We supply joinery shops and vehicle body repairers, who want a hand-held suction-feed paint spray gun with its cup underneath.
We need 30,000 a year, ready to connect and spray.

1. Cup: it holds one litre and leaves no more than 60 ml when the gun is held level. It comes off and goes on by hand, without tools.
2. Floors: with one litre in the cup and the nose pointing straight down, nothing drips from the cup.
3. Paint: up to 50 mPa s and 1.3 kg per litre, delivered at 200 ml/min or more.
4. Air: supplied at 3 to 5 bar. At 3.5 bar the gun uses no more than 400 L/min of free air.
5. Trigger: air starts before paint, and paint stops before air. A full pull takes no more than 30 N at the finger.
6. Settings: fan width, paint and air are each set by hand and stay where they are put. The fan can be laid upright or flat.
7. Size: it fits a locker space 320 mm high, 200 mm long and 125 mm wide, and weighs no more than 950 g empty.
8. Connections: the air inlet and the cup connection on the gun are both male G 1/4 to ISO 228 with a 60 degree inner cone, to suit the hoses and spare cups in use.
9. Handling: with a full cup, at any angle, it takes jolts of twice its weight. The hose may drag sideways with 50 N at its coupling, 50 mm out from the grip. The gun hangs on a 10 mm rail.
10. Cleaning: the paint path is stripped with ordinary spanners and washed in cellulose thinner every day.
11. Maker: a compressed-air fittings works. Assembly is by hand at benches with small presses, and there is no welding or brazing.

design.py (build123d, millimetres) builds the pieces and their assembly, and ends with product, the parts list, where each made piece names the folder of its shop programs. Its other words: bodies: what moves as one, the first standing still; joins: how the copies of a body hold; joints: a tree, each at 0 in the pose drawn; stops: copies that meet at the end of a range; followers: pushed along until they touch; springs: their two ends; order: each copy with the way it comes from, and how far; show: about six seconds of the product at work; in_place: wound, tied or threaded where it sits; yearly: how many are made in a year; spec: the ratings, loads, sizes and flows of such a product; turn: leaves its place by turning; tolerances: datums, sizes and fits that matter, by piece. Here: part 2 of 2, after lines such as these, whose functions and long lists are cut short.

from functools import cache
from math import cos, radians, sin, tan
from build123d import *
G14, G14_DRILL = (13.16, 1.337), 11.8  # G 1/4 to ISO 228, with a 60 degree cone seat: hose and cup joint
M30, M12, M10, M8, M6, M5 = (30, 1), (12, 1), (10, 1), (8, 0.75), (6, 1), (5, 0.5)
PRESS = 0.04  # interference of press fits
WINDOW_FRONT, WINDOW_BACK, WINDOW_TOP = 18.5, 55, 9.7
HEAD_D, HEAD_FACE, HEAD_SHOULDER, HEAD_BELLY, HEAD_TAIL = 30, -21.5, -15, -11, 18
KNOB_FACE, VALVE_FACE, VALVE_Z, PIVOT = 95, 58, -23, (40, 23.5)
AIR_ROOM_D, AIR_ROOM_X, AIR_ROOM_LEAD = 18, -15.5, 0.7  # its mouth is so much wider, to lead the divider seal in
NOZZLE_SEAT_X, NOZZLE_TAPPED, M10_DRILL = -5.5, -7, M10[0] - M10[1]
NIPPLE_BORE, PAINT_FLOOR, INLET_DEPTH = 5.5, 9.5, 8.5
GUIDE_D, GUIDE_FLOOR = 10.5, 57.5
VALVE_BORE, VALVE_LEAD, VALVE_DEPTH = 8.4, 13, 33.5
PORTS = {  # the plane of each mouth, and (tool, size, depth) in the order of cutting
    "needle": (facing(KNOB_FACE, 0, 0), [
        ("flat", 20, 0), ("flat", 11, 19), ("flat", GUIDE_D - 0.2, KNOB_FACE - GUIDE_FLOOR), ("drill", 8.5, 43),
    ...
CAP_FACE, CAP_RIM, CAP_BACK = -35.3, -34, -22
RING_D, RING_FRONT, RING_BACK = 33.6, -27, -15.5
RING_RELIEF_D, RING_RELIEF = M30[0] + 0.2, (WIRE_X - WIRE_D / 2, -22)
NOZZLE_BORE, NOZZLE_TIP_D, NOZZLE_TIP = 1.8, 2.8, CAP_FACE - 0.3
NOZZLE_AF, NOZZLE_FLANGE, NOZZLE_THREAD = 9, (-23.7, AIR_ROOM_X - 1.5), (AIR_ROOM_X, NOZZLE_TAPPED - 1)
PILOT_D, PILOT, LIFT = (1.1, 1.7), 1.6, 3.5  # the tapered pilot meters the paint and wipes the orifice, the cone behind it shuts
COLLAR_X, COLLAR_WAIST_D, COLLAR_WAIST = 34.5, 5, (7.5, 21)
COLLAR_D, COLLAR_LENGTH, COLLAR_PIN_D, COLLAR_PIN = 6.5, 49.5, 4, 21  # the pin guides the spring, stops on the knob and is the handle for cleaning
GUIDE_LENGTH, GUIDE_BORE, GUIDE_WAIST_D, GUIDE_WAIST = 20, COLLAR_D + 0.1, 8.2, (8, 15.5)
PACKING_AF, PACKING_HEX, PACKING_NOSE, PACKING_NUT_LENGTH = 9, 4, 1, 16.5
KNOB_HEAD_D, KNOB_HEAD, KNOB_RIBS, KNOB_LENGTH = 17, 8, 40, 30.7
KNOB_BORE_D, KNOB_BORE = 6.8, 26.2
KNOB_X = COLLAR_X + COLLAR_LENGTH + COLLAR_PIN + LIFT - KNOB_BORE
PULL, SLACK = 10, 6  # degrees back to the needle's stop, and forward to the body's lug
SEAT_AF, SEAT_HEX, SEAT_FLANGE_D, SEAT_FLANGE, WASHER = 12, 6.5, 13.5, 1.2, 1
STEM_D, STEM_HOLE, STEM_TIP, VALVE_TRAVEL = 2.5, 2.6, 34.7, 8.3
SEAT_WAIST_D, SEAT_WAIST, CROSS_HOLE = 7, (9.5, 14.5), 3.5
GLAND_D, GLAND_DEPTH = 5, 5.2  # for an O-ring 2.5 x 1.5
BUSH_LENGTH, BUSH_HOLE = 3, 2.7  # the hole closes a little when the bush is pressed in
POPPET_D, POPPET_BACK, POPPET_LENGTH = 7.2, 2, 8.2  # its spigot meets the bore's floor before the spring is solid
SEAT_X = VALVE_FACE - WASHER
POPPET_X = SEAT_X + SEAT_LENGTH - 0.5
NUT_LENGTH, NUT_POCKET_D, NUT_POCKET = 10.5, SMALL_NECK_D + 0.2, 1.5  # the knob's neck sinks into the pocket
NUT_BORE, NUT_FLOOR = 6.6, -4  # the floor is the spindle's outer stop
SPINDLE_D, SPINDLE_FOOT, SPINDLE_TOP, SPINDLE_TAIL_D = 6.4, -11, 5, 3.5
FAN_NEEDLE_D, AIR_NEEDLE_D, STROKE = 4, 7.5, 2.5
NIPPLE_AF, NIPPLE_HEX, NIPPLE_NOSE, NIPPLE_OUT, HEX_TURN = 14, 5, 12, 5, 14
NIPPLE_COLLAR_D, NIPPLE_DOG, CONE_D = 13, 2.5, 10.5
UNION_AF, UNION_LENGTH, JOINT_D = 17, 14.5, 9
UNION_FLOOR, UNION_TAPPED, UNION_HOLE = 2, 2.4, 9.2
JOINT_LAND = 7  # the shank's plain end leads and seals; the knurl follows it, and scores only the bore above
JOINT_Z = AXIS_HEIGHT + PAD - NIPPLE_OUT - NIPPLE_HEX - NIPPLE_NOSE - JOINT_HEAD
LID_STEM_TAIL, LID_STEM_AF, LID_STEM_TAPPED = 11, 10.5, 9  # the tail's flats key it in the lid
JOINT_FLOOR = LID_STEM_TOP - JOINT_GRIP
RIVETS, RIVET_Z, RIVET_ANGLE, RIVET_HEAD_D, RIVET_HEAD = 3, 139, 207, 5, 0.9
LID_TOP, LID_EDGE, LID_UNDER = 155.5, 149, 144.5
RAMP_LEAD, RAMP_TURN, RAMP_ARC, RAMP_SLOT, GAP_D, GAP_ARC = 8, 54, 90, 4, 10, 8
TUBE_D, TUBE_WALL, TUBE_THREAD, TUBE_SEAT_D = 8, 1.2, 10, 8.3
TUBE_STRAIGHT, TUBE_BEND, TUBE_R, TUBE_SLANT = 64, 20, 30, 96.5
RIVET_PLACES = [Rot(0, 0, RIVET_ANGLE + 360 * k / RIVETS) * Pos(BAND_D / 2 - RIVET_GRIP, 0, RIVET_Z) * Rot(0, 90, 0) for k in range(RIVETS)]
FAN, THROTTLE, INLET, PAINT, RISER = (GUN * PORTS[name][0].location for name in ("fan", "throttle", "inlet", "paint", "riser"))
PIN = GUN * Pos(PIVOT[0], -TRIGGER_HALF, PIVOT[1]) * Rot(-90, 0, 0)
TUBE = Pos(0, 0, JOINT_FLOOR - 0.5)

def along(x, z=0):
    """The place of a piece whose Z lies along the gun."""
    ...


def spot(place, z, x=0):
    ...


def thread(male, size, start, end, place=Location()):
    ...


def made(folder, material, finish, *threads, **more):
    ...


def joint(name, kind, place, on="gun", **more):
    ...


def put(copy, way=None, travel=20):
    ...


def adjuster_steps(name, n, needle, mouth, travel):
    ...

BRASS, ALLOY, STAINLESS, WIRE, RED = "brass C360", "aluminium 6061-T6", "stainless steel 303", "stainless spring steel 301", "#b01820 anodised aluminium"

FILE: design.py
REAR, FRONT, UP, DOWN = [1, 0, 0], [-1, 0, 0], [0, 0, 1], [0, 0, -1]
BODY_THREADS = [thread(False, size, -depth, WINDOW_FRONT - KNOB_FACE if size == M8 else 0, mouth.location)
                for mouth, cuts in PORTS.values() for tool, size, depth in cuts if tool == "tap"]
NIPPLE_THREAD = thread(True, G14, NIPPLE_HEX + 2, NIPPLE_HEX + NIPPLE_NOSE)

SLANT = radians(TUBE_BEND)
PICKUP = spot(TUBE, -TUBE_STRAIGHT - TUBE_R * sin(SLANT) - (TUBE_SLANT - 3) * cos(SLANT), TUBE_R * (cos(SLANT) - 1) - (TUBE_SLANT - 3) * sin(SLANT))
SPRAYING, RELEASED = {"trigger": PULL, "valve": 8, "needle": LIFT}, {"trigger": 0, "valve": 0, "needle": 0}

product = {
    "name": "Suction-feed paint spray gun",
    "yearly": 30000,
    "pieces": {
        # The billet is bent and blocked before the finishing dies, and quenched off them before it is aged to T6
        "Body": made("body", ALLOY, "satin chrome", *BODY_THREADS, thread(True, M30, HEAD_FACE, HEAD_SHOULDER - 1.5, Rot(0, 90, 0)),
                     thread(False, M10, AIR_ROOM_X, NOZZLE_TAPPED, Rot(0, 90, 0))),
        "Air cap": made("air_cap", "brass CW617N", "chrome"),
        "Cap ring": made("cap_ring", ALLOY, RED, thread(False, M30, RING_RELIEF[1], RING_BACK)),
        "Slip washer": made("slip_washer", "PTFE", "white plastic"),
        "Wire ring": made("wire_ring", WIRE, "stainless steel", flexible=True),
        "Nozzle": made("nozzle", STAINLESS, "stainless steel", thread(True, M10, *NOZZLE_THREAD)),
        "Divider seal": {"bought": "ORING 15.5x1.5", "material": "rubber FFKM"},  # it is washed in thinner with the nozzle
        "Needle": made("needle", STAINLESS, "stainless steel"),
        "Needle collar": made("needle_collar", STAINLESS, "stainless steel"),
        "Needle guide": made("needle_guide", BRASS, "nickel"),
        "Packing": made("packing", "PTFE", "white plastic"),  # drawn as cut: its nut swells it onto needle and bore
        "Packing nut": made("packing_nut", BRASS, "nickel", thread(True, M8, PACKING_NOSE, PACKING_NUT_LENGTH - PACKING_HEX - 1.5)),
        "Needle spring": made("needle_spring", WIRE, "stainless steel"),
        "Fluid knob": made("fluid_knob", ALLOY, RED, thread(True, M12, 0, KNOB_LENGTH - KNOB_HEAD - 2)),
        "Trigger": made("trigger", "steel DC01", "chrome"),
        "Pivot pin": made("pivot_pin", "stainless steel 304", "stainless steel"),
        "E-clip": {"bought": "DIN6799 3.2", "material": "stainless steel A2", "finish": "stainless steel"},
        "Valve seat": made("valve_seat", BRASS, "nickel", thread(True, M10, 2, SEAT_WAIST[0])),
        "Sealing ring": {"bought": "flat sealing ring DIN 7603 10 x 14 x 1, aluminium, for M10", "material": "aluminium, annealed",
                         "finish": "aluminium", "grams": 0.2},

        "Seat O-ring": {"bought": "ORING 6.5x1", "material": "rubber FKM"},
        "Stem bush": made("stem_bush", BRASS, "nickel"),
        "Stem O-ring": {"bought": "ORING 2.5x1.5", "material": "rubber FKM"},
        "Valve stem": made("valve_stem", STAINLESS, "stainless steel"),
        "Poppet": made("poppet", "acetal (POM)", "white plastic"),
        "Valve spring": made("valve_spring", WIRE, "stainless steel"),
        "Adjuster nut": made("adjuster_nut", BRASS, "nickel", thread(True, M10, -1.5, -NUT_LENGTH), thread(False, M5, NUT_FLOOR, NUT_POCKET)),
        "Adjuster spindle": made("adjuster_spindle", BRASS, "brass", thread(True, M5, NUT_FLOOR + 1.5, SPINDLE_TOP)),
        "Adjuster knob": made("adjuster_knob", ALLOY, RED),
        "Knob O-ring": {"bought": "ORING 5x1", "material": "rubber FKM"},
        "Fan needle": made("fan_needle", BRASS, "brass"),
        "Air needle": made("air_needle", BRASS, "brass"),
        "Passage plug": {"bought": "ISO4026 M6x6", "material": "stainless steel A2", "finish": "stainless steel"},
        "Air nipple": made("air_nipple", BRASS, "nickel", thread(True, M10, -NIPPLE_OUT - INLET_DEPTH, -NIPPLE_OUT - 1.5), NIPPLE_THREAD),
        "Paint nipple": made("paint_nipple", BRASS, "nickel", thread(True, M10, NIPPLE_DOG - NIPPLE_OUT - PAINT_FLOOR, -3), NIPPLE_THREAD),
        "Joint cone": made("joint_cone", BRASS, "brass"),
        "Union nut": made("union_nut", BRASS, "nickel", thread(False, G14, UNION_TAPPED, UNION_LENGTH - UNION_FLOOR)),
        "Lid stem": made("lid_stem", ALLOY, "polished aluminium", thread(True, M12, -LID_STEM_TAIL, -2),
                         thread(False, M8, JOINT_FLOOR - LID_TOP - LID_STEM_TAPPED, JOINT_FLOOR - LID_TOP)),
        "Lid": made("lid", "aluminium A380", "polished aluminium"),
        "Locknut": {"bought": "thin panel nut M12x1, hexagon 17, 4 thick, brass", "material": "brass", "finish": "nickel", "grams": 4.95,
                    "threads": [thread(False, M12, 0, 4)]},
        "Lid gasket": made("lid_gasket", "foam", "white plastic"),  # closed-cell polyethylene
        "Pickup tube": made("pickup_tube", "aluminium 3003-H14", "aluminium", thread(True, M8, -TUBE_THREAD, 0)),
        # The cup starts as soft sheet and hardens in the dies and under the roller; its wall is drawn even
        "Cup": made("cup", "aluminium 3003-H14", "polished aluminium"),
        "Rivet": made("rivet", "aluminium 5052-H32", "aluminium", set=True),
    },
    "tolerances": {  # the three plain press fits
        "Body": {"features": [{"at": [GUIDE_FLOOR + 3, GUIDE_D / 2, 0], "size": "H7"}]},
        "Needle guide": {"features": [{"at": [(GUIDE_D + PRESS) / 2, 0, GUIDE_WAIST[0] - 2], "size": "js6"}]},
        "Valve seat": {"features": [{"at": [GLAND_D / 2, 0, BUSH_LENGTH / 2 - SEAT_HEX], "size": "H7"}]},
        "Stem bush": {"features": [{"at": [(GLAND_D + PRESS) / 2, 0, BUSH_LENGTH / 2], "size": "js6"}]},
        "Lid stem": {"features": [{"at": [JOINT_D / 2, 0, JOINT_FLOOR - LID_TOP + JOINT_LAND / 2], "size": "H7"}]},
        "Joint cone": {"features": [{"at": [(JOINT_D + PRESS) / 2, 0, JOINT_FLOOR - JOINT_Z + JOINT_LAND / 2], "size": "js8"}]},
    },
    "bodies": {
        "gun": [],  # nozzle, packing nut and union nut turn with a spanner for cleaning, and stand tightened here
        "trigger": ["Trigger-1"],
        "needle": ["Needle-1", "Needle collar-1"],
        "valve": ["Valve stem-1", "Poppet-1"],
        "fluid knob": ["Fluid knob-1"],
        "fan knob": ["Adjuster spindle-1", "Adjuster knob-1", "Knob O-ring-1", "Fan needle-1"],
        "air knob": ["Adjuster spindle-2", "Adjuster knob-2", "Knob O-ring-2", "Air needle-1"],
        "ring": ["Cap ring-1"],
        "cap": ["Air cap-1", "Slip washer-1", "Wire ring-1"],
        "cup": ["Cup-1", *[f"Rivet-{k + 1}" for k in range(RIVETS)]],
    },
    "joins": [
        ["Needle guide-1", "Body-1", "press"], ["Needle-1", "Needle collar-1", "press"], ["Valve stem-1", "Poppet-1", "press"],
        ["Stem bush-1", "Valve seat-1", "press"], ["Fan needle-1", "Adjuster spindle-1", "press"], ["Air needle-1", "Adjuster spindle-2", "press"],
        *[[f"Adjuster spindle-{n}", f"Adjuster knob-{n}", "press"] for n in (1, 2)], ["Joint cone-1", "Lid stem-1", "press"],
        ["Wire ring-1", "Air cap-1", "snap"], *[[f"Rivet-{k + 1}", "Cup-1", "stake"] for k in range(RIVETS)],
        # Screwed joints that are set in anaerobic adhesive, which seals and locks them
        *[[copy, "Body-1", "glue"] for copy in ("Passage plug-1", "Air nipple-1", "Paint nipple-1", "Adjuster nut-1", "Adjuster nut-2")],
        ["Lid-1", "Lid stem-1", "glue"], ["Pickup tube-1", "Lid stem-1", "glue"],
    ],
    "joints": [
        # With the fluid knob backed out, the poppet's spigot ends the pull instead, about half a degree later
        joint("trigger", "hinge", PIN * Rot(180, 0, 0), range=[-SLACK, PULL], holds_by="hand"),
        joint("needle", "slide", along(0), range=[0, LIFT]),
        joint("valve", "slide", along(SEAT_X, VALVE_Z), range=[0, VALVE_TRAVEL]),
        joint("fluid knob", "screw", along(0), pitch=M12[1], range=[-360 * LIFT / M12[1], 360 * (KNOB_FACE - KNOB_X + 0.5) / M12[1]], comes_out=True,
              holds_by=["Needle spring-1", "Fluid knob-1"]),
        joint("fan knob", "screw", FAN, pitch=M5[1], range=[-360 * STROKE / M5[1], 0], holds_by=["Knob O-ring-1", "Adjuster nut-1"]),
        joint("air knob", "screw", THROTTLE, pitch=M5[1], range=[-360 * STROKE / M5[1], 0], holds_by=["Knob O-ring-2", "Adjuster nut-2"]),
        joint("ring", "screw", along(0), pitch=M30[1], range=[360 * (HEAD_FACE - RING_BACK - 0.5) / M30[1], 0], comes_out=True),
        joint("cap", "hinge", along(0), on="ring", after={"ring": -90}, holds_by=["Cap ring-1", "Slip washer-1"]),
        # 0 is hand-tight; as the gasket settles, the pins can run on to the ramps' stops
        joint("cup", "screw", Location(), pitch=RAMP_LEAD, range=[-RAMP_TURN, 0], comes_out=True, lifted=True, holds_by=["Lid gasket-1", "Cup-1"]),
    ],
    "stops": [{"joint": "trigger", "at": -SLACK, "between": ["Trigger-1", "Body-1"]},
              {"joint": "needle", "at": LIFT, "between": ["Needle collar-1", "Fluid knob-1"]}],
    "followers": [{"joint": "valve", "between": ["Valve stem-1", "Trigger-1"], "toward": -1},
                  {"joint": "needle", "between": ["Needle collar-1", "Trigger-1"], "toward": -1}],
    "springs": [{"copy": "Needle spring-1", "from": ["needle", spot(along(COLLAR_X), COLLAR_LENGTH)], "to": ["fluid knob", spot(along(KNOB_X), KNOB_BORE)]},
                {"copy": "Valve spring-1", "from": ["valve", spot(along(POPPET_X, VALVE_Z), POPPET_BACK)],
                 "to": ["gun", spot(along(VALVE_FACE, VALVE_Z), VALVE_DEPTH)]}],
    "order": [
        put("Body-1"), put("Needle guide-1", REAR, 60), put("Passage plug-1", Plane(RISER).z_dir, 25), put("Air nipple-1", Plane(INLET).z_dir),
        {"group": "air valve", "steps": [
            put("Valve seat-1"), put("Stem O-ring-1", FRONT), put("Stem bush-1", FRONT), put("Sealing ring-1", REAR), put("Seat O-ring-1", REAR),
            {"group": "poppet", "steps": [put("Valve stem-1"), put("Poppet-1", REAR)]}, put("@poppet", REAR, 45), put("Valve spring-1", REAR)]},
        {"put": ["@air valve"], "path": [[-36, 0, 0], [0, -40, 0]]},
        *adjuster_steps("fan adjuster", 1, "Fan needle-1", FAN, 90),
        *adjuster_steps("air adjuster", 2, "Air needle-1", THROTTLE, 45),
        {"put": ["Packing-1"], "path": [[15, 0, 0], [0, -30, 0]]},
        {"put": ["Packing nut-1"], "path": [[10, 0, 0], [0, -30, 0]]},
        {"group": "nozzle", "steps": [put("Nozzle-1"), put("Divider seal-1", REAR)]}, put("@nozzle", FRONT, 25), put("Paint nipple-1", DOWN),
        put("Trigger-1", DOWN, 120), put("Pivot pin-1", [0, -1, 0], 30), put("E-clip-1", FRONT, 10),
        {"group": "needle", "steps": [put("Needle collar-1"), put("Needle-1", FRONT)]},
        put("@needle", REAR, 150), put("Needle spring-1", REAR, 40), put("Fluid knob-1", REAR, 40),
        {"group": "cap", "steps": [put("Air cap-1"), put("Cap ring-1", REAR), put("Slip washer-1", REAR),
                                   {"put": ["Wire ring-1"], "in_place": "opened"}]},  # sprung over the cap's skirt, inside the ring's relief
        put("@cap", FRONT, 25),
        {"group": "lid", "steps": [
            {"group": "joint", "steps": [put("Joint cone-1"), put("Union nut-1", DOWN, 30)]}, put("@joint"),
            put("Lid stem-1", DOWN), put("Lid-1", DOWN), put("Locknut-1", DOWN, 25),
            put("Pickup tube-1", DOWN, 40), put("Lid gasket-1", DOWN, 150)]},
        put("@lid", DOWN),  # held with its tube forward while the union nut is turned
        {"group": "cup", "steps": [put("Cup-1"), *[put(f"Rivet-{k + 1}", -Plane(place).z_dir, 8) for k, place in enumerate(RIVET_PLACES)]]},
        {**put("@cup", DOWN, 150), "turn": {"at": [0, 0, 0], "axis": UP, "angle": -RAMP_TURN}},
    ],
    "show": [
        {"move": {"trigger": PULL}, "seconds": 0.9}, {"move": {"trigger": 0}, "seconds": 0.6},
        {"move": {"fan knob": -720}, "seconds": 1}, {"move": {"ring": -90}, "seconds": 0.7}, {"move": {"ring": 0, "cap": -90}, "seconds": 0.7},
        {"move": {"trigger": PULL}, "seconds": 1.2}, {"move": {"trigger": 0}, "seconds": 0.9}],
    "spec": {
        "grams": 830,
        "mates": [["Air nipple-1", "G1/4"], ["Paint nipple-1", "G1/4"]],
        "work": [{"drive": "trigger", "by": "finger", "out": "needle", "travel": LIFT}],
        "loads": [{"joint": "trigger", "newtons": 60}, {"in": "Body-1", "bar": 5}],
        "flows": [{"of": "air", "bar": 5, "in": spot(INLET, NIPPLE_OUT + NIPPLE_HEX), "out": spot(along(0), CAP_FACE + 3.5, 4.3), "open": SPRAYING, "shut": RELEASED},
                  {"of": "air", "bar": 5, "in": spot(FAN, -40, 2.6), "out": spot(FAN, -85),  # horn air
                   "open": {"fan knob": 0}, "shut": {"fan knob": -360 * STROKE / M5[1]}},
                  {"of": "paint", "bar": 0.1, "in": PICKUP, "out": spot(along(0), NOZZLE_TIP + 0.2, 0.75), "open": SPRAYING, "shut": RELEASED}],
    },
}
